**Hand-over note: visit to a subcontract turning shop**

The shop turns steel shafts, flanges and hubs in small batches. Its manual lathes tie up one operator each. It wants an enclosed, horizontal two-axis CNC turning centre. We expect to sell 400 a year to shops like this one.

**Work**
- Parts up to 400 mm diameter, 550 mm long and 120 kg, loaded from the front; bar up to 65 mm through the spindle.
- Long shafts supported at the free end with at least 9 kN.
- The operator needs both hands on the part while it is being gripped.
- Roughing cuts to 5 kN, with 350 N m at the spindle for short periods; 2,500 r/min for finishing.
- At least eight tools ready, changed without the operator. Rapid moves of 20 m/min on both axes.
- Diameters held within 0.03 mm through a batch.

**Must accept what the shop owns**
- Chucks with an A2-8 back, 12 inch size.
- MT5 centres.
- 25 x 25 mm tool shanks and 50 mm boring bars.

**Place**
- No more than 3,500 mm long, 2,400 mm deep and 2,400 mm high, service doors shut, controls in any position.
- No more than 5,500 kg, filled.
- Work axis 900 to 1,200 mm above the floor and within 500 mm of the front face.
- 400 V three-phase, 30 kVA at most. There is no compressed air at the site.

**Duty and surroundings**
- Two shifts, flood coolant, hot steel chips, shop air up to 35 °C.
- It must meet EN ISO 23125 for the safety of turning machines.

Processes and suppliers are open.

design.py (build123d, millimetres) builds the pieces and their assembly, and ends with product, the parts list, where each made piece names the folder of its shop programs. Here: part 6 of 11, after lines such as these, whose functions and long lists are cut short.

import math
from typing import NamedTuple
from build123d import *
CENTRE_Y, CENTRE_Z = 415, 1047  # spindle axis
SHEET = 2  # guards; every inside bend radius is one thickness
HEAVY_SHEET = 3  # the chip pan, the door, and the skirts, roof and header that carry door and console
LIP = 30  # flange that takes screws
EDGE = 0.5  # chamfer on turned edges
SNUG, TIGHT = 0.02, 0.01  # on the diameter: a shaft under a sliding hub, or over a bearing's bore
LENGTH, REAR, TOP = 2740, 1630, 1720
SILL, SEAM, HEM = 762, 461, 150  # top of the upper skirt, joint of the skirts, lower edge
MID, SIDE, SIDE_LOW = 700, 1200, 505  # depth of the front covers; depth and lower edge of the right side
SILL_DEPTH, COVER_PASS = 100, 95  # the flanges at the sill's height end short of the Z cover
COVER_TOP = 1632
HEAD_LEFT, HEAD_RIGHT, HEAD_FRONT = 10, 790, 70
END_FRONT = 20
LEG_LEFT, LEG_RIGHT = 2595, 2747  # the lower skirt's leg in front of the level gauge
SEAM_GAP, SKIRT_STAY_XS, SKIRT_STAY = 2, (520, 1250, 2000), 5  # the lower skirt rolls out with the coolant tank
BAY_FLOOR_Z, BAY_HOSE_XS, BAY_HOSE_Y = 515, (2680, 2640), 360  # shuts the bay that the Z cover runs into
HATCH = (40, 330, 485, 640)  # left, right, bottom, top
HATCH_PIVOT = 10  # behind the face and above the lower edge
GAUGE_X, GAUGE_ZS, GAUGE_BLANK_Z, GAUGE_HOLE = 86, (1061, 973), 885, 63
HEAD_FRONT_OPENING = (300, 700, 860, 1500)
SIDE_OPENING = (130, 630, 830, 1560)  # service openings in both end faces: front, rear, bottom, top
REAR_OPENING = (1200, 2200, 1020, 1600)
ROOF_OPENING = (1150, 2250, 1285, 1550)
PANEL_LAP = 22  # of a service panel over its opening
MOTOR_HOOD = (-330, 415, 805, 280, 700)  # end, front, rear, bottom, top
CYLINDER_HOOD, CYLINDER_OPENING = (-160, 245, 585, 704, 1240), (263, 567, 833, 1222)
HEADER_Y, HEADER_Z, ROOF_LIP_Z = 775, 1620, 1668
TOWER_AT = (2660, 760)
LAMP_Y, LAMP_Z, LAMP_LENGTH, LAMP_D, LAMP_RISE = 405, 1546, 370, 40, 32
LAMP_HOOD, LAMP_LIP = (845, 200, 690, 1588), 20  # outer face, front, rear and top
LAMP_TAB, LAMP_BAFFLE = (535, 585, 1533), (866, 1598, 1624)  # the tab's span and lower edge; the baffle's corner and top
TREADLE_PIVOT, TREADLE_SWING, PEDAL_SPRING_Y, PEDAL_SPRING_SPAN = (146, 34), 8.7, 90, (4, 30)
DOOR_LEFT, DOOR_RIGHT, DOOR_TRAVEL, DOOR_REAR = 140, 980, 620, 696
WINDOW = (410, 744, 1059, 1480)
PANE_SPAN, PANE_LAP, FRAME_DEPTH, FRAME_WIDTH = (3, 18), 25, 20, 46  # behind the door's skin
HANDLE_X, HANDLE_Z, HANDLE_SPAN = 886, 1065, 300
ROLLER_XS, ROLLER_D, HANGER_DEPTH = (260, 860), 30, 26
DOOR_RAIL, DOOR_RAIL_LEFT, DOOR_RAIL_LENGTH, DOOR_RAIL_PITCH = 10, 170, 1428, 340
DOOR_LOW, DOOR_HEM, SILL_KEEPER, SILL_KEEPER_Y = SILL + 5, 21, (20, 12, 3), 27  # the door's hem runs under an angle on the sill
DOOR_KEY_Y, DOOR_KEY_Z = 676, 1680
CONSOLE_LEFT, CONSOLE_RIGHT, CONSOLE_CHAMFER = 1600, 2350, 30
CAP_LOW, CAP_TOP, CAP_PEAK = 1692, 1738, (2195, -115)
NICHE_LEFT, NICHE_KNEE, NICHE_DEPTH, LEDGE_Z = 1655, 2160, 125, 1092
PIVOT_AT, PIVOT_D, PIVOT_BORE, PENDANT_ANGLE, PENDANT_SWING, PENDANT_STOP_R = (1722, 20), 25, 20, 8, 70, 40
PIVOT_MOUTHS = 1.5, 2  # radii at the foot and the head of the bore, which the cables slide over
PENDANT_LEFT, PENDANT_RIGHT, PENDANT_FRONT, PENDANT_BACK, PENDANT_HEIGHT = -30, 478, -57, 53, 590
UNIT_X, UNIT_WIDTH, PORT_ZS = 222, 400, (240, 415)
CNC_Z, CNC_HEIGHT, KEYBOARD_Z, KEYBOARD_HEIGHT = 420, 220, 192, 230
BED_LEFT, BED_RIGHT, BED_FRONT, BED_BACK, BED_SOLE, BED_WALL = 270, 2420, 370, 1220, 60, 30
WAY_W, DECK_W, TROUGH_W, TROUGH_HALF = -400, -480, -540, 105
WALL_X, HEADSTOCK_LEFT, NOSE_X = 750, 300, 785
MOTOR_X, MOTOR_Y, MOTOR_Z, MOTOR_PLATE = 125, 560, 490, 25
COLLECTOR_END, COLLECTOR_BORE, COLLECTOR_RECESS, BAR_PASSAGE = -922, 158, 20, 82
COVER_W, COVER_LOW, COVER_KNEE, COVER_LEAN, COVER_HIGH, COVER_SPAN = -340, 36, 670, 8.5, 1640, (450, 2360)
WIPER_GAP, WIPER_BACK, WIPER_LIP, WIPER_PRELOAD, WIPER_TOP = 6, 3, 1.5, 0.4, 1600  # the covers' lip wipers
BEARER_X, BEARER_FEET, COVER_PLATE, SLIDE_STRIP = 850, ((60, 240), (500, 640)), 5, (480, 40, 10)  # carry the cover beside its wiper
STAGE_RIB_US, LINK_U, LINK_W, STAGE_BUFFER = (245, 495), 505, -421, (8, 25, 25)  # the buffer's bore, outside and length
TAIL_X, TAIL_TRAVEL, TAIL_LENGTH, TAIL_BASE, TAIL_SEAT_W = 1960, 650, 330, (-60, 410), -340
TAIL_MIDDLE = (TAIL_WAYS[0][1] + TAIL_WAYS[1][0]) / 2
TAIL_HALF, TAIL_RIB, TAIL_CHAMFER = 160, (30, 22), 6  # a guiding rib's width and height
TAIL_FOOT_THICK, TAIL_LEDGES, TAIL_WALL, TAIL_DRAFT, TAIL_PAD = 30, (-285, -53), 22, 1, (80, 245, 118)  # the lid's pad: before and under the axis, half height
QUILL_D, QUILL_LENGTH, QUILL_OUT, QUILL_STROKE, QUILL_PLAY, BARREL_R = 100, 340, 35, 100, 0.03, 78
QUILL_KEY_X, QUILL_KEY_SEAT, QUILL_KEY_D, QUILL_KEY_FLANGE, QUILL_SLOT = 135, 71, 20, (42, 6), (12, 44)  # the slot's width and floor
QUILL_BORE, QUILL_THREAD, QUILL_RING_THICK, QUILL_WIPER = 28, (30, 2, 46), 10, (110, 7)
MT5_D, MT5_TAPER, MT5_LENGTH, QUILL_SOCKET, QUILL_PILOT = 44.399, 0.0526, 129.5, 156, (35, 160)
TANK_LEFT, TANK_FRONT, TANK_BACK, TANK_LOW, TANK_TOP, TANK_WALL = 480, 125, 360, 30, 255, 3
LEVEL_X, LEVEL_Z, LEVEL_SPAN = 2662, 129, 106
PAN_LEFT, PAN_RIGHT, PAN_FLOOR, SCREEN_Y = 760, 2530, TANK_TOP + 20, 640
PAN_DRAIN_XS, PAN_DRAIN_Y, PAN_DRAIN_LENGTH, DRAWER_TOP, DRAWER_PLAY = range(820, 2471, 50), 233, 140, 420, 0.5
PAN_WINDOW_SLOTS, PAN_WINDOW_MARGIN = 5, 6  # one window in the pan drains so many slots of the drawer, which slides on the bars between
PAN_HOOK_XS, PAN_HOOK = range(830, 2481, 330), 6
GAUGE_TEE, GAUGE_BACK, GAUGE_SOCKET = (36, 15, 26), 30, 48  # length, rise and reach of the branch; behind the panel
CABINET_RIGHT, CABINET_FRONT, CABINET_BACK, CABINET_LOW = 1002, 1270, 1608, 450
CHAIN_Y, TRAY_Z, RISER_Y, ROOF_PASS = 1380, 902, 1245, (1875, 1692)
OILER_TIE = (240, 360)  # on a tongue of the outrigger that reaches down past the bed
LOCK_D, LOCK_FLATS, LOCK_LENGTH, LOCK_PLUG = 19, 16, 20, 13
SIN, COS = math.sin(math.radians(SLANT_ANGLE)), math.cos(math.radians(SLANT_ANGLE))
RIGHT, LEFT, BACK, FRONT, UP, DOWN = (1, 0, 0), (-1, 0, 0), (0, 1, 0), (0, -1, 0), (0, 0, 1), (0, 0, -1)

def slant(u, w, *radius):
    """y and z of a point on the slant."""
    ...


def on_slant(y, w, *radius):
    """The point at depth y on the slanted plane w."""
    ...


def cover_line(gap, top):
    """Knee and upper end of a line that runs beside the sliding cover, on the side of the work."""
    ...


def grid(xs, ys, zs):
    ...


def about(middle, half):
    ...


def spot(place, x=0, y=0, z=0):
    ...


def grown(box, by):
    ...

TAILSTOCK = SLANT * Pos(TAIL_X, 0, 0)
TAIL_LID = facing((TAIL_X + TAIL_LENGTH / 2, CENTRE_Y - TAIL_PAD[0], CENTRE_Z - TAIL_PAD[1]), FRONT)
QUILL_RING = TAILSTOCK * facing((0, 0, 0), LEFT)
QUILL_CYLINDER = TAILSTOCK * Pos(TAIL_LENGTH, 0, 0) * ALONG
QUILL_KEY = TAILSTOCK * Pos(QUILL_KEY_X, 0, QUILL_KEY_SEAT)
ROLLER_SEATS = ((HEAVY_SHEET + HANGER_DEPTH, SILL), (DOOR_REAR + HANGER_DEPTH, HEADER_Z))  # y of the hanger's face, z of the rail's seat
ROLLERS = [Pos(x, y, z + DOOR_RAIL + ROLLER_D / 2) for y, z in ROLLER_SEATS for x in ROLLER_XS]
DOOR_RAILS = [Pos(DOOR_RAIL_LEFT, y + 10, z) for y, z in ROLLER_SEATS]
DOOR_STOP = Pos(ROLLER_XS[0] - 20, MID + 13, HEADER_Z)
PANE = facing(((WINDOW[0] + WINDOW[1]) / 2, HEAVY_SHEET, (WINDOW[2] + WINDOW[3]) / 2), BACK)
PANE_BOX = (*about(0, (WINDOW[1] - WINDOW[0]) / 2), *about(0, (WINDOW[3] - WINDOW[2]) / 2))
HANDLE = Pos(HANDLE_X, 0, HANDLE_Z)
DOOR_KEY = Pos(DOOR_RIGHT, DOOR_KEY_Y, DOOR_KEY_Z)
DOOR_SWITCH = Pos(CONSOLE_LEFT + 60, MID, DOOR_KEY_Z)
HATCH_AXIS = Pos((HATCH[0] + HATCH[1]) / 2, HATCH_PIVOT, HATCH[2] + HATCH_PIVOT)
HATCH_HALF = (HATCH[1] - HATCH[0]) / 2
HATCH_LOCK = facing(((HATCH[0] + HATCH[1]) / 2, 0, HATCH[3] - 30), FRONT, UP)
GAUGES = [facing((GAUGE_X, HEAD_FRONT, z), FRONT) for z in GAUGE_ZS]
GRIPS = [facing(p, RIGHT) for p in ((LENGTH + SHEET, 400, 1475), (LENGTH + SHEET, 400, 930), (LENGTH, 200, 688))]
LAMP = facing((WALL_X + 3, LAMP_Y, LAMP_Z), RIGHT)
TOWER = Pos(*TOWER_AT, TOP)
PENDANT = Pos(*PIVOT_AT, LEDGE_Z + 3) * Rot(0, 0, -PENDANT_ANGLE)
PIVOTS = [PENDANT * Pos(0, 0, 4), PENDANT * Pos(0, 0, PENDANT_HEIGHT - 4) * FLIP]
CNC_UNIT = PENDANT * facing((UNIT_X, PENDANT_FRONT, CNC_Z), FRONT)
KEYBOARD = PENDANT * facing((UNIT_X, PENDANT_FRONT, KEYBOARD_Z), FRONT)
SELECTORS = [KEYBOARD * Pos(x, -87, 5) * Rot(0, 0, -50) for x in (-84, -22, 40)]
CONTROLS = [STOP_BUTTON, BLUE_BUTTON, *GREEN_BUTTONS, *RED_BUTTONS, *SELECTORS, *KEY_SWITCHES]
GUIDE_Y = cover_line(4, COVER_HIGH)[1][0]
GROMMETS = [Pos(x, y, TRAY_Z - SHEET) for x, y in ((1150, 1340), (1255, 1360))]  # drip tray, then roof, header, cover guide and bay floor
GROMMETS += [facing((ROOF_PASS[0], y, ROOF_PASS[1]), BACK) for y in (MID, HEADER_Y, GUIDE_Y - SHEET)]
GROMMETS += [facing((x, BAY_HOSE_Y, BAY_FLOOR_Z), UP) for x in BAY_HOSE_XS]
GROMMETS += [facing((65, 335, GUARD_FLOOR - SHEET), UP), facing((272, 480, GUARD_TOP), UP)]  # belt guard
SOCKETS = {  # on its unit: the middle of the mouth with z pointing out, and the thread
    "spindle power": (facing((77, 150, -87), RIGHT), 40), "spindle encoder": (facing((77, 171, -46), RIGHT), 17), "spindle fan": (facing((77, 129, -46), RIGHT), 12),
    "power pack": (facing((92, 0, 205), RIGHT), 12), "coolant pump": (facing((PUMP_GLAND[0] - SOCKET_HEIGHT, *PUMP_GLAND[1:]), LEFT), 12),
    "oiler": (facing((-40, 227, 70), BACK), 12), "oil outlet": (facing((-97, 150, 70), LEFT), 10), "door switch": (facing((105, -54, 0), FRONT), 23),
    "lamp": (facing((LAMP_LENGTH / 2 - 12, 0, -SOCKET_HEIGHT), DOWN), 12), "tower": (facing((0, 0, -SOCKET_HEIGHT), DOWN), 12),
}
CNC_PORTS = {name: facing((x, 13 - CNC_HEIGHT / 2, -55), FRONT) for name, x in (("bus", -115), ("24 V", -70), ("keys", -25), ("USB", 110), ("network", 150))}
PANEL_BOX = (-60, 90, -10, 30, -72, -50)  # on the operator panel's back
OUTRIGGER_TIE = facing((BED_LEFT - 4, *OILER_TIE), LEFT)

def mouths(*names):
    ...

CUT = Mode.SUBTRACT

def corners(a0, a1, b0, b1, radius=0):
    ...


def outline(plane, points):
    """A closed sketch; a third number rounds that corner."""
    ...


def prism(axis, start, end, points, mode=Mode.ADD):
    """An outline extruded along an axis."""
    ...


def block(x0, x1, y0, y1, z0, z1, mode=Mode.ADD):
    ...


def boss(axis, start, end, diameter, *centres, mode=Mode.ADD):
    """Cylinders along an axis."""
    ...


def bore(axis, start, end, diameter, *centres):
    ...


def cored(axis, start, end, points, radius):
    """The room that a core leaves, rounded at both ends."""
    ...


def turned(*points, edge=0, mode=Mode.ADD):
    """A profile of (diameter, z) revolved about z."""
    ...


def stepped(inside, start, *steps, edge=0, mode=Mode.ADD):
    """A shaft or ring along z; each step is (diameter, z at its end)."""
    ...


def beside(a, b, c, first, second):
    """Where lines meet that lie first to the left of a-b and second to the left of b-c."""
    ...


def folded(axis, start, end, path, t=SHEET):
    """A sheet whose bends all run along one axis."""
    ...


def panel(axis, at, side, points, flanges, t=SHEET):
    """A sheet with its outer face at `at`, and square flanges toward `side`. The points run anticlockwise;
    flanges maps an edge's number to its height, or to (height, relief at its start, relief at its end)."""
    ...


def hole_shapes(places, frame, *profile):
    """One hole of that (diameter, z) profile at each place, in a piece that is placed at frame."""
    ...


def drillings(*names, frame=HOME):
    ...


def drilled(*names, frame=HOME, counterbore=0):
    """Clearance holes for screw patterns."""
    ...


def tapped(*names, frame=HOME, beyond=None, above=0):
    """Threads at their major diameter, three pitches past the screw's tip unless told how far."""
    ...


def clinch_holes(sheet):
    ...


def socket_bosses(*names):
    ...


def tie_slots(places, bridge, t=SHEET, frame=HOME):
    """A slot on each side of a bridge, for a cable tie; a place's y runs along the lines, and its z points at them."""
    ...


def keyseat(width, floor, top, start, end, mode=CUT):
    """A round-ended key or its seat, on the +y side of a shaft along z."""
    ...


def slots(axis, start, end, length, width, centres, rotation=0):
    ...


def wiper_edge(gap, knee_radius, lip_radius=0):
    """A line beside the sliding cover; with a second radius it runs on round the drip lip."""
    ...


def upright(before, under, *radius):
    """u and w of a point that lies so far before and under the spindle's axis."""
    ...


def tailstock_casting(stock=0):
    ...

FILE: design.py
def tailstock_room(reach=0):
    """The column's hollow and the window of its core."""
    floor, inside = TAIL_SEAT_W + TAIL_FOOT_THICK, BARREL_R - TAIL_WALL
    front = [upright(inside, (inside * SIN - w) / COS, 12) for w in (-80, floor)]
    with BuildPart() as room:
        cored("x", TAIL_WALL, TAIL_LENGTH - TAIL_WALL, [(-85, floor, 12), (-85, -217, 40), (11, -80, 12), *front], 8)
        extrude(outline(Plane(TAILSTOCK.inverse() * TAIL_LID).offset(6 + reach), corners(-98, 98, -88, 88, 20)), -36 - reach)
    return room.part


def make_tailstock_body():
    top, (pad, under, half) = TAIL_SEAT_W + TAIL_FOOT_THICK, TAIL_PAD
    with BuildPart() as body:
        add(tailstock_casting())
        add(tailstock_room(), mode=CUT)
        block(0, TAIL_LENGTH, *about(TAIL_MIDDLE, TAIL_HALF + 5), TAIL_SEAT_W - 10, TAIL_SEAT_W, CUT)
        for ledge, edge in zip(TAIL_LEDGES, about(TAIL_MIDDLE, TAIL_HALF + 5)):
            block(0, TAIL_LENGTH, ledge, edge, top, top + 8, CUT)
        prism("x", 0, TAIL_LENGTH, [upright(*p) for p in corners(pad, pad + 7, under - half - 20, under + half)], CUT)
        bore("x", 0, TAIL_LENGTH, QUILL_D)
        add(hole_shapes([QUILL_KEY], TAILSTOCK, (QUILL_KEY_D, -QUILL_KEY_SEAT), (QUILL_KEY_D, 0), (QUILL_KEY_FLANGE[0] + 2, 0), (QUILL_KEY_FLANGE[0] + 2, 8)), mode=CUT)
        drillings("Tailstock dowel hole", "Quill grease port", "Quill vent", frame=TAILSTOCK)
        drilled("Tailstock bolt", frame=TAILSTOCK)
        tapped("Tailstock lid screw", "Quill ring screw", "Quill key screw", "Quill cylinder screw", frame=TAILSTOCK)
    return body.part


def make_tailstock_lid():
    with BuildPart() as lid:
        prism("z", 0, SHEET, corners(-125, 125, -115, 115, 10))
        drilled("Tailstock lid screw", frame=TAIL_LID)
    return lid.part


def morse_taper(start, end, mode=Mode.ADD):
    turned((0, start), (MT5_D - start * MT5_TAPER, start), (MT5_D - end * MT5_TAPER, end), (0, end), mode=mode)


def quill_slot():
    key, (width, floor) = QUILL_OUT + QUILL_KEY_X, QUILL_SLOT
    return width + 0.1, floor, QUILL_D, key - 16, key + QUILL_STROKE + 16


def make_quill():
    outside, (thread, _, depth) = QUILL_D - QUILL_PLAY, QUILL_THREAD
    with BuildPart() as quill:
        turned((QUILL_BORE, 0), (QUILL_D - 4, 0), (outside, 4), (outside, QUILL_LENGTH - 3), (QUILL_D - 3, QUILL_LENGTH), (QUILL_BORE, QUILL_LENGTH))
        morse_taper(0, QUILL_SOCKET, CUT)  # MT5 socket
        bore("z", 0, QUILL_PILOT[1], QUILL_PILOT[0])
        bore("z", QUILL_LENGTH - depth, QUILL_LENGTH, thread)
        keyseat(*quill_slot())
    return quill.part


def make_quill_key():
    (width, floor), shoulder = QUILL_SLOT, QUILL_D / 2 + 1 - QUILL_KEY_SEAT
    with BuildPart() as key:
        stepped(0, floor + 0.5 - QUILL_KEY_SEAT, (QUILL_KEY_D - SNUG, 0), QUILL_KEY_FLANGE, edge=EDGE)
        for side in (1, -1):
            block(*about(0, QUILL_KEY_D), side * width / 2, side * QUILL_KEY_D, -QUILL_KEY_SEAT, shoulder, CUT)
        drilled("Quill key screw", frame=QUILL_KEY)
    return key.part


def make_quill_ring():
    seat, depth = QUILL_WIPER
    with BuildPart() as ring:
        turned((QUILL_D + 1, 0), (146, 0), (146, QUILL_RING_THICK), (seat, QUILL_RING_THICK), (seat, QUILL_RING_THICK - depth), (QUILL_D + 1, QUILL_RING_THICK - depth), edge=EDGE)
        drilled("Quill ring screw", frame=QUILL_RING)
    return ring.part


def make_quill_wiper():
    seat, depth = QUILL_WIPER
    with BuildPart() as wiper:
        turned((seat + 0.2, -depth), (seat + 0.2, 0), (seat - 5, 0), (QUILL_D + 1, 3), (QUILL_D - 0.4, 3), (QUILL_D + 2, -2), (QUILL_D + 2, -depth))
    return wiper.part


def make_quill_cylinder():
    with BuildPart() as cylinder:
        stepped(0, 0, (148, 18), (85, 82 + QUILL_STROKE))
        boss("y", 35, 55, 24, *[spot(QUILL_CYLINDER.inverse() * port)[::2] for port in mouths("Quill port")])
        block(-25, 25, 34, 55, 50 + QUILL_STROKE, 82 + QUILL_STROKE)  # pilot check valve
        boss("z", 82 + QUILL_STROKE, 94 + QUILL_STROKE, 18, (0, 45))
        stepped(0, 0, (36.1, 26), (59, 36), (63, 61 + QUILL_STROKE), (59, 71 + QUILL_STROKE), mode=CUT)
        drillings("Quill port", frame=QUILL_CYLINDER)
        drilled("Quill cylinder screw", frame=QUILL_CYLINDER)
    return cylinder.part


def make_quill_rod():
    shoulder = QUILL_LENGTH - QUILL_OUT - TAIL_LENGTH
    with BuildPart() as rod:
        stepped(0, shoulder - 40, (30, shoulder), (36, 36 + QUILL_STROKE), (62.9, 61 + QUILL_STROKE))
    return rod.part


def make_centre_body():
    with BuildPart() as body:
        morse_taper(-6, MT5_LENGTH)  # MT5 shank
        turned((0, -62), (60, -62), (78, -52), (78, -26), (70, -26), (70, -6), (0, -6))  # M70 x 2 for the nut that draws it off
        stepped(0, -62, (36.1, -45.1), (50.2, -24.9), mode=CUT)
    return body.part


def make_centre_point():
    with BuildPart() as point:
        turned((0, -108), (1, -108), (36, -78), (36, -45), (50, -45), (50, -25), (0, -25))
    return point.part


# ---------------------------------------------------------------- walls of the work zone
def make_bulkhead():
    under, sill = COVER_TOP - SHEET, SILL_DEPTH + 4
    points = [(4, SEAM + 4), (BED_FRONT - 6, SEAM + 4), slant(25, DECK_W + 2), slant(25, COVER_W + 6), *cover_line(6, TOP - 4)]
    points += [(HEADER_Y + 35, TOP - 4), (HEADER_Y + 35, HEADER_Z - 8), (MID - 2, HEADER_Z - 8), (MID - 2, under), (HEAD_FRONT + SHEET, under)]
    points += [(HEAD_FRONT + SHEET, SILL + 2), (sill, SILL + 2), (sill, SILL - 8), (4, SILL - 8)]
    with BuildPart() as wall:
        panel("x", WALL_X + 3, -1, points, {9: LIP, 10: LIP}, 3)
        bore("x", WALL_X, WALL_X + 3, 283, (CENTRE_Y, CENTRE_Z))
        bore("x", WALL_X, WALL_X + 3, 14, spot(LAMP * SOCKETS["lamp"][0])[1:])
        drilled("Bulkhead screw")
        tapped("Head cover screw", "Wiper frame screw", "Lamp screw", "Lamp hood screw")
    return wall.part


def make_bulkhead_lip():
    """Leads coolant from the bulkhead into the chip drawer"""
    face = WALL_X + HEAVY_SHEET
    with BuildPart() as lip:
        folded("y", LIP + 4, BED_FRONT - 20, [(face, SEAM + 29), (face, SEAM + 11), (PAN_LEFT + 20, SEAM - 4)])
    return lip.part


def make_wiper_flange():
    near, far = ([slant(COVER_LOW - 8, COVER_W + gap), *cover_line(gap, WIPER_TOP)] for gap in (WIPER_GAP, 40))
    with BuildPart() as flange:
        prism("x", WALL_X + 3, WALL_X + 3 + SHEET, near + far[::-1])
        drilled("Wiper frame screw")
    return flange.part


def make_wiper_frame():
    with BuildPart() as frame:
        folded("x", WALL_X + 3 + SHEET, WALL_X + 75, [p[:2] for p in wiper_edge(WIPER_GAP, SHEET, SHEET)])
    return frame.part


def make_cover_wiper():
    end, seat = WALL_X + 78, wiper_edge(WIPER_GAP, 2 * SHEET, SHEET)[::-1]
    with BuildPart() as wiper:
        prism("x", end - 20, end, wiper_edge(WIPER_GAP - WIPER_BACK, 2 * SHEET, SHEET) + seat)
        prism("x", end - WIPER_LIP, end, wiper_edge(-WIPER_PRELOAD, SHEET + WIPER_PRELOAD, 2 * SHEET - WIPER_PRELOAD) + seat)
    return wiper.part


def make_cover_guide():
    with BuildPart() as guide:
        folded("x", WALL_X + 7, BED_RIGHT - 4, [(GUIDE_Y, COVER_HIGH - 30), (GUIDE_Y, TOP - HEAVY_SHEET), (GUIDE_Y - 25, TOP - HEAVY_SHEET)])
        grommet_holes(GROMMETS[4:5])
    return guide.part


def make_end_wall():
    points = [(6, SEAM + 4), (SIDE - 4, SEAM + 4), on_slant(SIDE - 4, COVER_W - 25), (610, SILL - 24), (SILL_DEPTH - 4, SILL - 24), (SILL_DEPTH - 4, SILL - HEAVY_SHEET), (6, SILL - HEAVY_SHEET)]
    with BuildPart() as wall:
        panel("x", BED_RIGHT, 1, points, {5: 34}, 3)
        prism("x", BED_RIGHT, BED_RIGHT + HEAVY_SHEET, [slant(*p) for p in corners(LINK_U - 6, LINK_U + COVER_PLATE + 6, LINK_W - 47, LINK_W + 22, 3)], CUT)  # for the stage's link
        drilled("End wall screw", "Stage bar screw")
        tapped("Sill screw", "Wall strip screw")
    return wall.part


def make_bay_floor():
    """Keeps hands out of the bay that the Z cover runs into, and drains to the tank"""
    left = BED_RIGHT + HEAVY_SHEET
    with BuildPart() as floor:
        panel("z", BAY_FLOOR_Z, 1, corners(left, LENGTH - SHEET, 7, SIDE - 5), {1: (LIP, LIP, LIP), 3: LIP})
        slots("z", BAY_FLOOR_Z, BAY_FLOOR_Z + SHEET, 100, 5, [(left + 110, y) for y in range(420, 601, 30)])
        grommet_holes(GROMMETS[5:7])
        tapped("Bay floor screw")
    return floor.part


def make_outrigger():
    """Carries the skirt's left end and the way oiler"""
    (a, b), tip = about(OILER_TIE[0], 15), OILER_TIE[1] - 15
    points = [(42, 480), (a, 480), (a, tip), (b, tip), (b, 480), (290, 480), (290, 695), (SILL_DEPTH - 4, 735), (SILL_DEPTH - 4, SILL - HEAVY_SHEET), (6, SILL - HEAVY_SHEET), (6, 700), (42, 665)]
    with BuildPart() as arm:
        panel("x", BED_LEFT - 4, 1, points, {8: 34}, 4)
        tie_slots([OUTRIGGER_TIE], 10, 4)
        drilled("Outrigger screw")
        tapped("Sill screw", "Oiler screw")
    return arm.part


def make_lamp_body():
    with BuildPart() as lamp:
        for x in about(0, LAMP_LENGTH / 2 - 12):
            block(*about(x, 12), -35, 35, 0, 4)
            block(*about(x, 12), -12, 12, 4, LAMP_RISE)
            boss("x", *about(x, 12), LAMP_D + 2, (0, LAMP_RISE))
            boss("x", *about(0.95 * x, 12), LAMP_D - 6, (0, LAMP_RISE))
        block(*about(0, LAMP_LENGTH / 2 - 12), -12, 12, *about(LAMP_RISE, 1.5))  # LED strip
        socket_bosses("lamp")  # passes the bulkhead under its foot
        drilled("Lamp screw", frame=LAMP)
    return lamp.part


def make_lamp_tube():
    with BuildPart() as tube:
        boss("x", *about(0, LAMP_LENGTH / 2 - 24), LAMP_D, (0, LAMP_RISE))
        bore("x", *about(0, LAMP_LENGTH / 2), LAMP_D - 5.8, (0, LAMP_RISE))
    return tube.part


def make_lamp_hood():
    """Keeps drips off the lamp; its tab guards the cable's end, and its baffle the door's upper rail."""
    (out, front, rear, top), (corner, corner_z, high), wall = LAMP_HOOD, LAMP_BAFFLE, WALL_X + HEAVY_SHEET
    under, inner, outer = top - SHEET, wall + 3 * SHEET, out - 3 * SHEET
    with BuildPart() as hood:
        folded("y", front, rear - 12, [(wall, top + LIP), (wall, under), (out - SHEET, under), (out - SHEET, top - LAMP_LIP)])
        prism("x", out - SHEET, out, corners(*LAMP_TAB, top - LAMP_LIP + 8, 5))
        folded("x", inner, outer, [(rear - 12, under), (rear, under), (rear, corner_z)])
        prism("y", rear - SHEET, rear, [(inner, corner_z), (corner + 4, corner_z, 3), (outer, high, 3), (inner, high, 3)])
        drilled("Lamp hood screw")
    return hood.part


# ---------------------------------------------------------------- skirts, sides and roof
def make_upper_skirt():
    with BuildPart() as skirt:
        panel("y", 0, 1, corners(SHEET, LENGTH - SHEET, SEAM, SILL), {0: LIP, 1: LIP, 2: SILL_DEPTH, 3: LIP}, HEAVY_SHEET)
        prism("y", 0, HEAVY_SHEET, corners(*grown(HATCH, 3), 4), CUT)
        drilled("Sill screw", "Console screw", "Lower rail screw")
        tapped("Left side screw", "Right side screw")
    return skirt.part


def make_lower_skirt():
    with BuildPart() as skirt:
        panel("y", 0, 1, [(SHEET, HEM), (LEG_LEFT, HEM), (LEG_LEFT, 6), (LEG_RIGHT, 6), (LEG_RIGHT, SEAM - SEAM_GAP), (SHEET, SEAM - SEAM_GAP)], {0: (20, 0, 4), 3: 62, 4: 20, 5: LIP}, HEAVY_SHEET)
        prism("y", 0, HEAVY_SHEET, corners(*about(LEVEL_X, 41), 58, 219, 3), CUT)
        drilled("Skirt leg screw")
        tapped("Skirt screw")
    return skirt.part


def make_skirt_stay():
    """Carries the lower skirt on the coolant tank"""
    with BuildPart() as stay:
        prism("x", 0, SKIRT_STAY, [(HEAVY_SHEET, HEM + 15), (TANK_FRONT, HEM + 15), (TANK_FRONT, TANK_TOP - 5), (HEAVY_SHEET, TANK_TOP + 115)])
    return stay.part


def lock_hole(place):
    """19 across with two flats, for a cam lock."""
    with BuildSketch(Plane(place)) as hole:
        Circle(LOCK_D / 2 + 0.1)
        Rectangle(2 * LOCK_D, LOCK_FLATS + 0.2, mode=Mode.INTERSECT)
    extrude(hole.sketch, -SHEET, mode=CUT)


def make_hatch():
    with BuildPart() as hatch:
        panel("y", -HATCH_PIVOT, 1, corners(*about(0, HATCH_HALF), -HATCH_PIVOT, HATCH[3] - HATCH[2] - HATCH_PIVOT), dict.fromkeys(range(4), 18))
        bore("x", *about(0, HATCH_HALF), 5.2)
        lock_hole(HATCH_AXIS.inverse() * HATCH_LOCK)
    return hatch.part


def make_hatch_lug():
    with BuildPart() as lug:
        block(-5, 5, HEAVY_SHEET - HATCH_PIVOT, LOCK_LENGTH - HATCH_PIVOT, -20, 40)
        bore("x", -5, 5, 5)  # M5
    return lug.part


def side_outline(low, rear):
    return [(0, low), (rear, low), (rear, TOP), (MID, TOP), (MID, SILL), (0, SILL)]


def make_left_side():
    with BuildPart() as side:
        panel("x", 0, 1, side_outline(HEM, CABINET_FRONT + 35), {4: (45, 4, SILL_DEPTH + 2)})
        prism("x", 0, SHEET, corners(*about(MOTOR_Y, 140), *about(MOTOR_Z, 160), 20), CUT)
        drilled("Left side screw", "Skirt screw", "Hose tray screw")
        tapped("Head foot screw")
        clinch_holes("Left side")
    return side.part


def grip_hole(place):
    extrude(outline(Plane(place), corners(-110, 110, -18, 18, 4)), -SHEET, mode=CUT)


def make_right_side():
    with BuildPart() as side:
        panel("x", LENGTH, -1, side_outline(SIDE_LOW, SIDE), {4: (35, COVER_PASS, SILL_DEPTH + 2)})
        grip_hole(GRIPS[2])
        drilled("Right side screw", "Bay floor screw")
        tapped("End foot screw")
    return side.part


def make_recessed_grip():
    with BuildPart() as grip:
        prism("z", 0, 2, corners(-116, 116, -24, 24, 6))
        prism("z", -20, 0, corners(-110, 110, -18, 18, 4))
        prism("z", -18, 2, corners(-108, 108, -16, 16, 3), CUT)
    return grip.part


def make_motor_hood():
    end, front, rear, low, high = MOTOR_HOOD
    with BuildPart() as hood:
        folded("z", low, high, [(-SHEET, rear + 26), (-SHEET, rear), (end, rear), (end, front), (-SHEET, front), (-SHEET, front - 26)])
        slots("x", end, end + SHEET, 100, 6, [(y, z) for y in about(MOTOR_Y, 58) for z in range(MOTOR_Z - 105, MOTOR_Z + 106, 15)])  # air for the motor's fan
        drilled("Motor hood screw")
    return hood.part


def make_motor_hood_lid():
    end, front, rear = MOTOR_HOOD[:3]
    with BuildPart() as lid:
        prism("z", 0, SHEET, [(end, front, 2 * SHEET), (0, front), (0, rear), (end, rear, 2 * SHEET)])
    return lid.part


def make_roof():
    right, rear = LENGTH - SHEET, REAR - SHEET
    points = [(SHEET, MID), (right, MID), (right, SIDE - SHEET), (BED_RIGHT, SIDE - SHEET), (BED_RIGHT, rear), (CABINET_RIGHT + 10, rear), (CABINET_RIGHT + 10, CABINET_FRONT), (SHEET, CABINET_FRONT)]
    with BuildPart() as roof:
        panel("z", TOP, -1, points, {0: TOP - COVER_TOP, 1: LIP, 2: (LIP, 0, 6), 4: (LIP, 4, 0), 6: (LIP, 12, 0), 7: LIP}, HEAVY_SHEET)
        block(0, CONSOLE_RIGHT, MID, MID + HEAVY_SHEET, COVER_TOP, ROOF_LIP_Z, CUT)  # the door's hangers pass here
        prism("z", TOP - HEAVY_SHEET, TOP, corners(*ROOF_OPENING, 10), CUT)
        bore("z", TOP - HEAVY_SHEET, TOP, 16, TOWER_AT)
        grommet_holes(GROMMETS[2:3])
        drilled("Console cap screw")
        tapped("Left side screw", "Right side screw", "Roof screw", "Rear corner screw", "Rear guard screw", "Tower screw")
        clinch_holes("Roof")
    return roof.part


def service_panel(axis, start, opening, screws):
    prism(axis, start, start + SHEET, corners(*grown(opening, PANEL_LAP), 6))
    drilled(screws)


def make_roof_lid():
    with BuildPart() as lid:
        service_panel("z", TOP, ROOF_OPENING, "Roof lid screw")
    return lid.part


def make_header():
    with BuildPart() as header:
        folded("x", 12, BED_RIGHT, [(HEADER_Y + LIP, TOP - HEAVY_SHEET), (HEADER_Y, TOP - HEAVY_SHEET), (HEADER_Y, HEADER_Z), (MID + 4, HEADER_Z)], HEAVY_SHEET)
        grommet_holes(GROMMETS[3:4])
        drilled("Upper rail screw", "Door stop screw")
    return header.part


def make_rear_corner():
    with BuildPart() as corner:
        panel("y", SIDE, -1, corners(BED_RIGHT + 3, LENGTH - SHEET, SIDE_LOW, TOP - 4), {1: (LIP, 0, LIP)})
        drilled("Rear corner screw")
        tapped("Right side screw")
    return corner.part


def make_rear_guard():
    """Houses the X motor's travel"""
    with BuildPart() as guard:
        folded("z", 900, TOP - 2, [(BED_RIGHT + 3, SIDE + 1), (BED_RIGHT + 3, REAR), (CABINET_RIGHT + 12, REAR)])
        prism("y", REAR - SHEET, REAR, corners(*REAR_OPENING, 10), CUT)
        drilled("Rear guard screw")
        clinch_holes("Rear guard")
    return guard.part


def make_rear_panel():
    with BuildPart() as lid:
        service_panel("y", REAR, REAR_OPENING, "Rear panel screw")
    return lid.part


def make_drip_tray():
    with BuildPart() as tray:
        folded("x", CABINET_RIGHT + 12, BED_RIGHT - 2, [(REAR - 2 * SHEET, 935), (REAR - 2 * SHEET, TRAY_Z), (BED_BACK, TRAY_Z), (BED_BACK, 865)])
        grommet_holes(GROMMETS[:2])
        drilled("Drip tray screw", "Chain screw")
        tapped("Rear guard screw")
    return tray.part


def make_tower_pole():
    with BuildPart() as pole:
        turned((0, 0), (54, 0), (54, 4), (20, 4), (20, 28), (34, 46, 14), (18, 66), (18, 135), (0, 135))
        socket_bosses("tower")  # passes the roof
        drilled("Tower screw", frame=TOWER)
    return pole.part


def make_tower_base():
    with BuildPart() as base:
        turned((0, 135), (22, 135), (46, 180), (46, 196), (6, 196), (6, 406), (45, 406), (45, 420, 4), (0, 420))  # with the centre rod and its cap
    return base.part


def make_tower_lens():
    with BuildPart() as lens:
        stepped(6, 196, *[step for k in range(3) for step in ((45, 264 + 70 * k), (42, 266 + 70 * k))])
    return lens.part


# ---------------------------------------------------------------- head and end covers
def make_head_cover():
    with BuildPart() as cover:
        folded("x", HEAD_LEFT + SHEET, HEAD_RIGHT, [(MID - 1, COVER_TOP), (HEAD_FRONT, COVER_TOP), (HEAD_FRONT, SILL)])
        prism("y", HEAD_FRONT, HEAD_FRONT + SHEET, corners(*HEAD_FRONT_OPENING, 10), CUT)
        bore("y", HEAD_FRONT, HEAD_FRONT + SHEET, GAUGE_HOLE, *[(GAUGE_X, z) for z in (*GAUGE_ZS, GAUGE_BLANK_Z)])
        drilled("Head cover screw")
        clinch_holes("Head cover")
    return cover.part


def cover_end(x, side, front, foot_screws, name):
    with BuildPart() as end:
        panel("x", x, side, corners(front, MID - 1, SILL, COVER_TOP), {0: (LIP, 4, COVER_PASS)})
        prism("x", x, x + side * SHEET, corners(*SIDE_OPENING, 10), CUT)
        drilled(foot_screws)
        clinch_holes(name)
    return end.part


def make_head_end():
    return cover_end(HEAD_LEFT, 1, HEAD_FRONT, "Head foot screw", "Head end")


def make_head_front_panel():
    with BuildPart() as lid:
        service_panel("y", HEAD_FRONT - SHEET, HEAD_FRONT_OPENING, "Head front screw")
    return lid.part


def make_head_side_panel():
    with BuildPart() as lid:
        service_panel("x", HEAD_LEFT - SHEET, SIDE_OPENING, "Head side screw")
        prism("x", HEAD_LEFT - SHEET, HEAD_LEFT, corners(*CYLINDER_OPENING, 10), CUT)
    return lid.part


def make_cylinder_hood():
    """Runs down past the sill to the motor's hood."""
    end, front, rear, low, high = CYLINDER_HOOD
    with BuildPart() as hood:
        panel("x", end, 1, corners(front, rear, low, high), dict.fromkeys(range(4), HEAD_LEFT - SHEET - end))
        block(-1, HEAD_LEFT, front, rear, low, SILL + SHEET, CUT)
        bore("x", end, end + SHEET, BAR_PASSAGE, (CENTRE_Y, CENTRE_Z))  # for bar stock
        clinch_holes("Cylinder hood")
    return hood.part


def make_gauge_case():
    with BuildPart() as case:
        turned((0, -GAUGE_BACK), (GAUGE_HOLE - 0.5, -GAUGE_BACK), (GAUGE_HOLE - 0.5, 0), (68, 0), (68, 5, 2), (58, 5), (58, 2), (60, 2), (60, 1), (0, 1))
        boss("z", -GAUGE_SOCKET, -GAUGE_BACK, 20)
        drillings("Gauge port", frame=GAUGES[0])
        tapped("Gauge screw", frame=GAUGES[0])
        block(-2, 2, -2, 2, 1, 2)
        boss("z", 2, 3.5, 8)
        prism("z", 2, 3, [(-4, -6), (16, 16), (-6, -4)])  # pointer
        boss("z", 1, 2, 3, (0, -18))  # locates the dial
    return case.part


def make_gauge_dial():
    with BuildPart() as dial:
        boss("z", 1, 2, 60)
        add(make_gauge_case(), mode=CUT)
        with Locations((0, 0, 2)):
            with PolarLocations(25, 11, -45, 297):
                Box(6, 1, 0.6, mode=CUT)
    return dial.part


def make_gauge_clamp():
    back = -GAUGE_BACK - 4
    with BuildPart() as clamp:
        folded("y", -15, 15, [(-36, -SHEET), (-36, back), (36, back), (36, -SHEET)], 3)
        bore("z", back, -GAUGE_BACK, 21)
        drilled("Gauge screw", frame=GAUGES[0])
    return clamp.part


def make_blanking_plug():
    neck = GAUGE_HOLE - 0.2
    with BuildPart() as plug:
        turned((neck - 2.4, -9), (neck - 1, -9), (neck + 1.2, -SHEET - 1), (neck + 1.2, -SHEET), (neck, -SHEET), (neck, 0), (67, 0), (67, 3, 2), (0, 3), (0, 0), (neck - 2.4, 0))
        with PolarLocations(neck / 2, 8):
            block(-3, 3, -4, 4, -9, 0, CUT)
    return plug.part

def make_end_cover():
    with BuildPart() as cover:
        folded("x", CONSOLE_RIGHT + 1, LENGTH - SHEET, [(MID - 1, COVER_TOP), (END_FRONT, COVER_TOP), (END_FRONT, SILL)])
    return cover.part


def make_end_face():
    return cover_end(LENGTH, -1, END_FRONT, "End foot screw", "End face")


def make_end_panel():
    with BuildPart() as lid:
        service_panel("x", LENGTH, SIDE_OPENING, "End panel screw")
        for place in GRIPS[:2]:
            grip_hole(place)
    return lid.part


# ---------------------------------------------------------------- door
def make_door_skin():
    with BuildPart() as skin:
        folded("x", DOOR_LEFT + SHEET, DOOR_RIGHT - SHEET, [(DOOR_REAR, COVER_TOP + 4), (DOOR_REAR, TOP), (0, TOP), (0, DOOR_LOW), (DOOR_HEM, DOOR_LOW)], HEAVY_SHEET)
        prism("y", 0, HEAVY_SHEET, corners(*WINDOW, 24), CUT)
        drilled("Handle screw")
    return skin.part


def make_door_lip():
    """Sheds coolant behind the lower rail"""
    with BuildPart() as lip:
        folded("x", DOOR_LEFT + SHEET, DOOR_RIGHT - SHEET, [(HEAVY_SHEET, SILL + 108), (HEAVY_SHEET, SILL + 83), (58, SILL + 49)])
    return lip.part


def make_sill_keeper():
    """An angle over the door's hem keeps the front rollers on their rail"""
    width, height, wall = SILL_KEEPER
    with BuildPart() as angle:
        prism("x", 0, DOOR_RAIL_LENGTH, [(0, 0), (width, 0), (width, wall), (wall, wall), (wall, height), (0, height)])
    return angle.part


def door_end(depth, rear_z):
    """Its heel reaches down behind the lower rail."""
    over, heel = SILL + SILL_KEEPER[1] + 2, DOOR_RAILS[0].position.Y + DOOR_RAIL / 2 + 2
    foot = [(0, DOOR_LOW), (5, DOOR_LOW), (5, over), (heel, over), (heel, SILL + 4), (depth, SILL + 4)]
    return [*foot, (depth, TOP - 70), (DOOR_REAR, rear_z), (DOOR_REAR, TOP, 2 * HEAVY_SHEET), (0, TOP, 2 * HEAVY_SHEET)]


def make_door_left_end():
    with BuildPart() as end:
        prism("x", DOOR_LEFT, DOOR_LEFT + SHEET, door_end(60, TOP - 70))
    return end.part


def make_door_right_end():
    with BuildPart() as end:
        prism("x", DOOR_RIGHT - SHEET, DOOR_RIGHT, door_end(95, COVER_TOP - 4))
        clinch_holes("Door right end")
    return end.part


def make_window_frame():
    with BuildPart() as frame:
        prism("z", 0, FRAME_DEPTH, corners(*grown(PANE_BOX, FRAME_WIDTH), 12))
        prism("z", 0, FRAME_DEPTH, corners(*grown(PANE_BOX, PANE_LAP + 2), 12), CUT)
        tapped("Window screw", frame=PANE, beyond=FRAME_DEPTH - 7)
    return frame.part


def make_window_gasket():
    with BuildPart() as gasket:
        prism("z", 0, PANE_SPAN[0], corners(*grown(PANE_BOX, PANE_LAP + 1.5), 12))
        prism("z", 0, PANE_SPAN[0], corners(*grown(PANE_BOX, -18), 14), CUT)
    return gasket.part


def make_window_pane():
    with BuildPart() as pane:
        prism("z", *PANE_SPAN, corners(*grown(PANE_BOX, PANE_LAP), 10))
    return pane.part


def make_glazing_strip():
    """Lies round the pane's edge and under the retainer"""
    with BuildPart() as strip:
        prism("z", PANE_SPAN[0], FRAME_DEPTH, corners(*grown(PANE_BOX, PANE_LAP + 2), 12))
        prism("z", PANE_SPAN[0], FRAME_DEPTH, corners(*PANE_BOX, 10), CUT)
        add(make_window_pane(), mode=CUT)
    return strip.part


def make_window_retainer():
    with BuildPart() as retainer:
        prism("z", FRAME_DEPTH, FRAME_DEPTH + 3, corners(*grown(PANE_BOX, FRAME_WIDTH), 12))
        prism("z", FRAME_DEPTH, FRAME_DEPTH + 3, corners(*grown(PANE_BOX, -10), 14), CUT)
        drilled("Window screw", frame=PANE)
    return retainer.part


def make_door_handle():
    outer, inner = about(HANDLE_SPAN / 2, 11)[::-1]
    with BuildPart() as handle:
        prism("x", -15, 15, [(0, -outer), (0, -inner), (-42, -inner, 16), (-42, inner, 16), (0, inner), (0, outer), (-60, outer, 34), (-60, -outer, 34)])
        fillet([e for e in handle.edges() if abs(e.center().X) > 14 and e.center().Y < -1], 6)
        tapped("Handle screw", frame=HANDLE)
    return handle.part


def make_roller_hanger():
    with BuildPart() as hanger:
        block(-20, 20, -HANGER_DEPTH, 0, -9, 21)
        tapped("Roller screw", frame=ROLLERS[0])
    return hanger.part


def make_door_roller():
    with BuildPart() as roller:
        boss("y", 0, 20, ROLLER_D)
        for start in (0, 15.5):
            boss("y", start, start + 4.5, ROLLER_D + 8)
        bore("y", 0, 20, 8.1)
    return roller.part


def make_door_rail():
    with BuildPart() as rail:
        block(0, DOOR_RAIL_LENGTH, *about(0, DOOR_RAIL / 2), 0, DOOR_RAIL)
        tapped("Lower rail screw", frame=DOOR_RAILS[0], beyond=5)
    return rail.part


def make_door_keeper():
    """Keeps the rear rollers on their rail"""
    z = HEADER_Z + DOOR_RAIL + ROLLER_D + 4.2
    with BuildPart() as keeper:
        folded("x", DOOR_RAIL_LEFT, DOOR_RAIL_LEFT + DOOR_RAIL_LENGTH, [(ROLLER_SEATS[1][0] + 1, z), (HEADER_Y, z), (HEADER_Y, z + LIP)], 3)
    return keeper.part


def make_door_stop():
    with BuildPart() as stop:
        block(-40, 0, -7.5, 7.5, 0, 35)
        tapped("Door stop screw", frame=DOOR_STOP)
    return stop.part


def make_door_key():
    with BuildPart() as key:
        block(0, 3, -42, 8, -1.5, 26)
        prism("z", -1.5, 1.5, [(0, -8), (96, -8, 4), (96, 8, 4), (0, 8)])
        block(78, 88, -4, 4, -2, 2, CUT)
        drilled("Door key screw", frame=DOOR_KEY)
    return key.part


def make_door_switch():
    with BuildPart() as switch:
        prism("y", -42, 0, corners(0, 190, -20, 20, 3))
        block(0, 38, *about(DOOR_KEY_Y - MID, 9), -2.5, 2.5, CUT)
        socket_bosses("door switch")
        drilled("Door switch screw", frame=DOOR_SWITCH)
    return switch.part


# ---------------------------------------------------------------- console and pendant
def make_console_front():
    right = CONSOLE_RIGHT - CONSOLE_CHAMFER
    with BuildPart() as front:
        panel("y", 0, 1, [(CONSOLE_LEFT, SILL), (right, SILL), (right, LEDGE_Z), (NICHE_LEFT, LEDGE_Z), (NICHE_LEFT, CAP_LOW - 4), (CONSOLE_LEFT, CAP_LOW - 4)], {0: (34, 0, 4), 5: 95})
        tapped("Console screw")
    return front.part


def make_console_side():
    with BuildPart() as side:
        folded("z", SILL, CAP_LOW, [(CONSOLE_RIGHT - CONSOLE_CHAMFER + 1.2, 0), (CONSOLE_RIGHT, END_FRONT), (CONSOLE_RIGHT, MID - 1)])
        block(NICHE_KNEE, CONSOLE_RIGHT, 0, END_FRONT + 3, LEDGE_Z - 4, CAP_LOW, CUT)
        block(NICHE_KNEE, CONSOLE_RIGHT, NICHE_DEPTH + 5, MID, SILL, COVER_TOP - 30, CUT)  # open toward the tailstock
    return side.part


def make_console_niche():
    with BuildPart() as niche:
        folded("z", LEDGE_Z, CAP_LOW - 4, [(NICHE_LEFT, SHEET), (NICHE_LEFT, NICHE_DEPTH), (NICHE_KNEE, NICHE_DEPTH), (CONSOLE_RIGHT - 3, END_FRONT + 2)])
    return niche.part


def make_console_ledge():
    right, rear = CONSOLE_RIGHT - SHEET, NICHE_DEPTH + SHEET
    with BuildPart() as ledge:
        prism("z", LEDGE_Z - 4, LEDGE_Z, [(NICHE_LEFT - SHEET, SHEET), (CONSOLE_RIGHT - CONSOLE_CHAMFER + 1, SHEET), (right, END_FRONT), (right, rear), (NICHE_LEFT - SHEET, rear)])
        bore("z", LEDGE_Z - 4, LEDGE_Z, PIVOT_D, PIVOT_AT)
        with BuildSketch(Plane.XY.offset(LEDGE_Z)):  # limits the pendant's swing
            with BuildLine(mode=Mode.PRIVATE) as swing:
                CenterArc(PIVOT_AT, PENDANT_STOP_R, 90 - PENDANT_ANGLE - PENDANT_SWING, PENDANT_SWING)
            SlotArc(swing.edges()[0], 6.4)
        extrude(amount=4, dir=DOWN, mode=CUT)
    return ledge.part


def cap_front():
    return [(CONSOLE_LEFT, 0), CAP_PEAK, (CAP_PEAK[0] + 8, 10), (CONSOLE_RIGHT, 10)]


def make_console_soffit():
    right, rear = CONSOLE_RIGHT - SHEET, NICHE_DEPTH + SHEET
    with BuildPart() as soffit:
        prism("z", CAP_LOW - 4, CAP_LOW, [*cap_front()[:3], (right, 10), (right, rear), (CONSOLE_LEFT, rear)])
        bore("z", CAP_LOW - 4, CAP_LOW, PIVOT_D, PIVOT_AT)
    return soffit.part


def make_console_fascia():
    with BuildPart() as fascia:
        folded("z", CAP_LOW, CAP_TOP - SHEET, [(CONSOLE_LEFT, MID - 75), *cap_front(), (CONSOLE_RIGHT, MID), (1905, MID)])
        tapped("Console cap screw")
    return fascia.part


def make_console_top():
    with BuildPart() as top:
        prism("z", CAP_TOP - SHEET, CAP_TOP, [(*p, 2 * SHEET) for p in (*cap_front(), (CONSOLE_RIGHT, MID), (CONSOLE_LEFT, MID))])
    return top.part


def make_pendant_shell():
    back = PENDANT_BACK - SHEET
    with BuildPart() as shell:
        folded("z", 4, PENDANT_HEIGHT - 4, [(PENDANT_LEFT, back), (PENDANT_LEFT, PENDANT_FRONT), (PENDANT_RIGHT, PENDANT_FRONT), (PENDANT_RIGHT, back)])
        for z, height in ((CNC_Z, CNC_HEIGHT), (KEYBOARD_Z, KEYBOARD_HEIGHT)):
            block(*about(UNIT_X, UNIT_WIDTH / 2 - 12), PENDANT_FRONT, PENDANT_FRONT + SHEET, *about(z, height / 2 - 12), CUT)
        for z in PORT_ZS:
            prism("x", PENDANT_RIGHT - SHEET, PENDANT_RIGHT, corners(-16, 16, *about(z, 45), 4), CUT)
        tapped("CNC unit screw", "Keyboard screw", frame=PENDANT)
    return shell.part


def make_pendant_back():
    with BuildPart() as back:
        block(PENDANT_LEFT, PENDANT_RIGHT, PENDANT_BACK - SHEET, PENDANT_BACK, 4, PENDANT_HEIGHT - 4)
    return back.part


def make_pendant_end():
    with BuildPart() as end:
        prism("z", 0, 4, [(PENDANT_LEFT, PENDANT_FRONT, 2 * SHEET), (PENDANT_RIGHT, PENDANT_FRONT, 2 * SHEET), (PENDANT_RIGHT, PENDANT_BACK), (PENDANT_LEFT, PENDANT_BACK)])
        bore("z", 0, 4, PIVOT_D)
        tapped("Pivot screw", "Pendant stop screw", frame=PENDANT)
    return end.part


def make_pendant_pivot():
    with BuildPart() as pivot:
        turned((PIVOT_BORE, -12, PIVOT_MOUTHS[0]), (PIVOT_D - 0.2, -12), (PIVOT_D - 0.2, 0), (50, 0), (50, 4), (PIVOT_BORE, 4, PIVOT_MOUTHS[1]), edge=EDGE)  # hollow for the cables
        drilled("Pivot screw", frame=PIVOTS[0])
    return pivot.part


def make_pendant_spring():
    """A bowed washer, whose friction keeps the pendant where it is swung."""
    with BuildPart() as washer:
        prism("y", -25, 25, [(-23, 0), (0, 3.8, 100), (23, 0), (23, 0.8), (0, 4.6, 100), (-23, 0.8)])
        stepped(PIVOT_D + 0.4, 0, (45.9, 5), mode=Mode.INTERSECT)
    return washer.part


def make_data_port():
    with BuildPart() as port:
        prism("x", -15, 0, corners(-16, 16, -45, 45, 4))
        prism("x", 0, 4, corners(-21, 21, -50, 50, 6))
    return port.part


def key_mat(keys, size, height):
    with BuildPart() as mat:
        block(*about(0, UNIT_WIDTH / 2 - 12), *about(0, height / 2 - 10), 2, 3)
        with BuildSketch(Plane.XY.offset(3)):
            with Locations(*keys):
                Rectangle(size, size)
        extrude(amount=4.5)
    return mat.part


def make_cnc_keys():
    soft = grid([-160, *range(-139, -60, 18), *range(-41, 40, 18), 53], -92, 0) + grid(70, range(-68, 80, 18), 0)
    letters = grid(range(91, 182, 18), (74, 56, 38, 20, -4, -22), 0) + grid(96, (-46, -64), 0) + grid((116, 152), -55, 0) + grid(134, (-46, -64), 0) + grid(178, (-44, -62), 0)
    return key_mat(soft + letters, 12, CNC_HEIGHT)


def make_machine_keys():
    left = grid((-172, -152, -132), (-38, -58), 0) + grid((-101, -81, -61), (82, 31, 0, -30), 0)
    jog = grid((-32, -11, 10), (29, -22), 0) + grid(-11, (0, -44), 0)
    right = grid((41, 60, 79, 98), (84, 63, 31, 9, -14), 0) + grid((60, 79, 98), -42, 0) + grid((130, 150, 170), (48, 27, -9, -31, -53), 0)
    with BuildPart() as keys:
        add(key_mat(left + jog + right, 16, KEYBOARD_HEIGHT))
        bore("z", 2, 3, 20, *[tuple((KEYBOARD.inverse() * place).position) for place in CONTROLS])
    return keys.part


def front_unit(height, depth, keys, screws, frame):
    prism("z", 0, 5, corners(*about(0, UNIT_WIDTH / 2), *about(0, height / 2), 3))
    block(*about(0, UNIT_WIDTH / 2 - 13), *about(0, height / 2 - 13), -depth, 0)
    add(keys, mode=CUT)
    drilled(screws, frame=frame)


def make_screen():
    with BuildPart() as screen:
        block(-157, 54, -76, 82, 4, 5.5)  # 10.4 inch
    return screen.part


def make_cnc_unit():
    with BuildPart() as unit:
        front_unit(CNC_HEIGHT, 65, make_cnc_keys(), "CNC unit screw", CNC_UNIT)
        add(make_screen(), mode=CUT)
        with Locations(*CNC_PORTS.values()):
            block(-10, 10, -8, 8, -1, 0, CUT)  # sockets
    return unit.part


def control_stem():
    """The keyed neck and contact block of a button or switch in the operator panel."""
    with BuildPart() as stem:
        block(-6, 6, -6, 6, -5, 0)
        block(-9, 9, -9, 9, -20, -5)
    return stem.part


def make_operator_panel():
    with BuildPart() as unit:
        front_unit(KEYBOARD_HEIGHT, 50, make_machine_keys(), "Keyboard screw", KEYBOARD)
        block(*PANEL_BOX)  # carries its sockets
        add([KEYBOARD.inverse() * place * control_stem() for place in CONTROLS], mode=CUT)
        with Locations(*[spot(KEYBOARD.inverse() * knob) for knob in SELECTORS]), PolarLocations(22, 11, -45, 297):
            Box(4, 1, 1, mode=CUT)  # ticks
    return unit.part


def make_push_button():
    with BuildPart() as button:
        prism("z", 0, 7, corners(-11, 11, -10, 10, 3))
        add(control_stem())
    return button.part


def make_selector_knob(diameter):
    with BuildPart() as knob:
        turned((0, 0), (diameter, 0), (diameter - 3, 8), (0, 8))
        prism("z", 8, 18, corners(-3, 3, *about(0, diameter / 2 - 2), 2))
        add(control_stem())
    return knob.part


def make_stop_button():
    with BuildPart() as button:
        turned((0, 0), (22, 0), (22, 2), (28, 2), (28, 18), (40, 18), (40, 32, 8), (0, 32))
        add(control_stem())
    return button.part


def make_pedal_hood():
    with BuildPart() as hood:
        prism("y", 0, 215, [(-76, 0), (76, 0), (70, 132, 24), (-70, 132, 24)])
        prism("x", -80, 80, [(0, 0), (215, 0), (215, 112, 20), (120, 132, 100), (8, 132)], Mode.INTERSECT)
        for side in (1, -1):  # the switch box is narrower than the hood, and stands on a foot
            prism("y", 168, 215, [(side * 52, 30, 4), (side * 80, 30), (side * 80, 140), (side * 48, 140)], CUT)
        prism("z", 100, 138, corners(-46, 46, 128, 212, 10))  # its lid
        prism("y", 0, 160, [(-69, 0), (69, 0), (64, 126, 18), (-64, 126, 18)], CUT)
    return hood.part


def make_pedal_base():
    with BuildPart() as base:
        prism("y", 2, 160, [(-69, 0), (69, 0), (68, 18), (-68, 18)])
        block(-58, 58, 8, 160, 6, 18, CUT)
        block(-58, 58, 134, 160, 6, 44)
        prism("x", -50.2, 50.2, [(130, 6), (152, 6), (152, 26), (160, 26), (160, 44), (130, 44)], CUT)  # leaves two lugs and a rest for the heel
        bore("x", -58, 58, 8.1, TREADLE_PIVOT)
        bore("z", *PEDAL_SPRING_SPAN, 17, (0, PEDAL_SPRING_Y))
    return base.part


def make_pedal_treadle():
    with BuildPart() as treadle:
        prism("x", -50, 50, [(14, 26), (158, 26), (158, 52, 8), (14, 42, 8)])
        boss("x", -57, 57, 8, TREADLE_PIVOT)
        bore("z", *PEDAL_SPRING_SPAN, 19, (0, PEDAL_SPRING_Y))
    return treadle.part


# ---------------------------------------------------------------- chips, coolant and oil
def pan_line():
    """Its front edge lies under the upper skirt's drip edge."""
    return [(6, SEAM - 9), (64, 405), (132, PAN_FLOOR), (BED_FRONT, PAN_FLOOR), (BED_FRONT, SEAM - 6)]


def drawer_line(*radius):
    path, gaps = pan_line(), [HEAVY_SHEET + DRAWER_PLAY * (k != 2) for k in range(4)]
    knee, *bends = (beside(*path[k:k + 3], *gaps[k:k + 2]) for k in range(3))
    return [knee, *[(*bend, *radius) for bend in bends], (bends[-1][0], DRAWER_TOP)]


def make_chip_pan():
    with BuildPart() as pan:
        folded("x", PAN_LEFT, PAN_RIGHT, pan_line(), HEAVY_SHEET)
        for k in range(0, len(PAN_DRAIN_XS), PAN_WINDOW_SLOTS):
            first, *_, last = PAN_DRAIN_XS[k:k + PAN_WINDOW_SLOTS]
            block(*grown((first, last, *about(PAN_DRAIN_Y, PAN_DRAIN_LENGTH / 2)), PAN_WINDOW_MARGIN), PAN_FLOOR, PAN_FLOOR + HEAVY_SHEET, CUT)
        drilled("Chip pan screw")
    return pan.part


def make_chip_pan_end():
    with BuildPart() as end:
        prism("x", 0, SHEET, pan_line())
    return end.part


def make_pan_hook():
    """Hangs the pan's front on the upper skirt's lower flange"""
    (lip, knee, floor), seat = pan_line()[:3], SEAM + HEAVY_SHEET
    corner, way = Vector(beside(lip, knee, floor, HEAVY_SHEET, HEAVY_SHEET)), (Vector(lip) - Vector(knee)).normalized()
    heel, toe = (tuple(corner + way * far)[:2] for far in (4, 62))
    with BuildPart() as hook:
        prism("x", 0, PAN_HOOK, [toe, heel, (heel[0], seat, 10), (LIP + 8, seat + 20, 10), (12, seat + 12, 3), (12, seat, 3), (LIP + 5, seat, 3), (LIP + 5, seat - 12, 3), (toe[0], seat - 12)])
    return hook.part


def make_chip_drawer():
    """Lies in the pan and pulls out under the right side"""
    with BuildPart() as drawer:
        folded("x", PAN_LEFT + SHEET, PAN_RIGHT - SHEET, drawer_line())
        slots("z", PAN_FLOOR + HEAVY_SHEET, PAN_FLOOR + HEAVY_SHEET + SHEET, PAN_DRAIN_LENGTH, 3, [(x, PAN_DRAIN_Y) for x in PAN_DRAIN_XS], 90)
    return drawer.part


def make_chip_drawer_end():
    with BuildPart() as end:
        prism("x", 0, SHEET, drawer_line(2 * SHEET))
        slots("x", 0, SHEET, 120, 32, [(PAN_DRAIN_Y, DRAWER_TOP - 45)])  # hand hole, and overflow
    return end.part
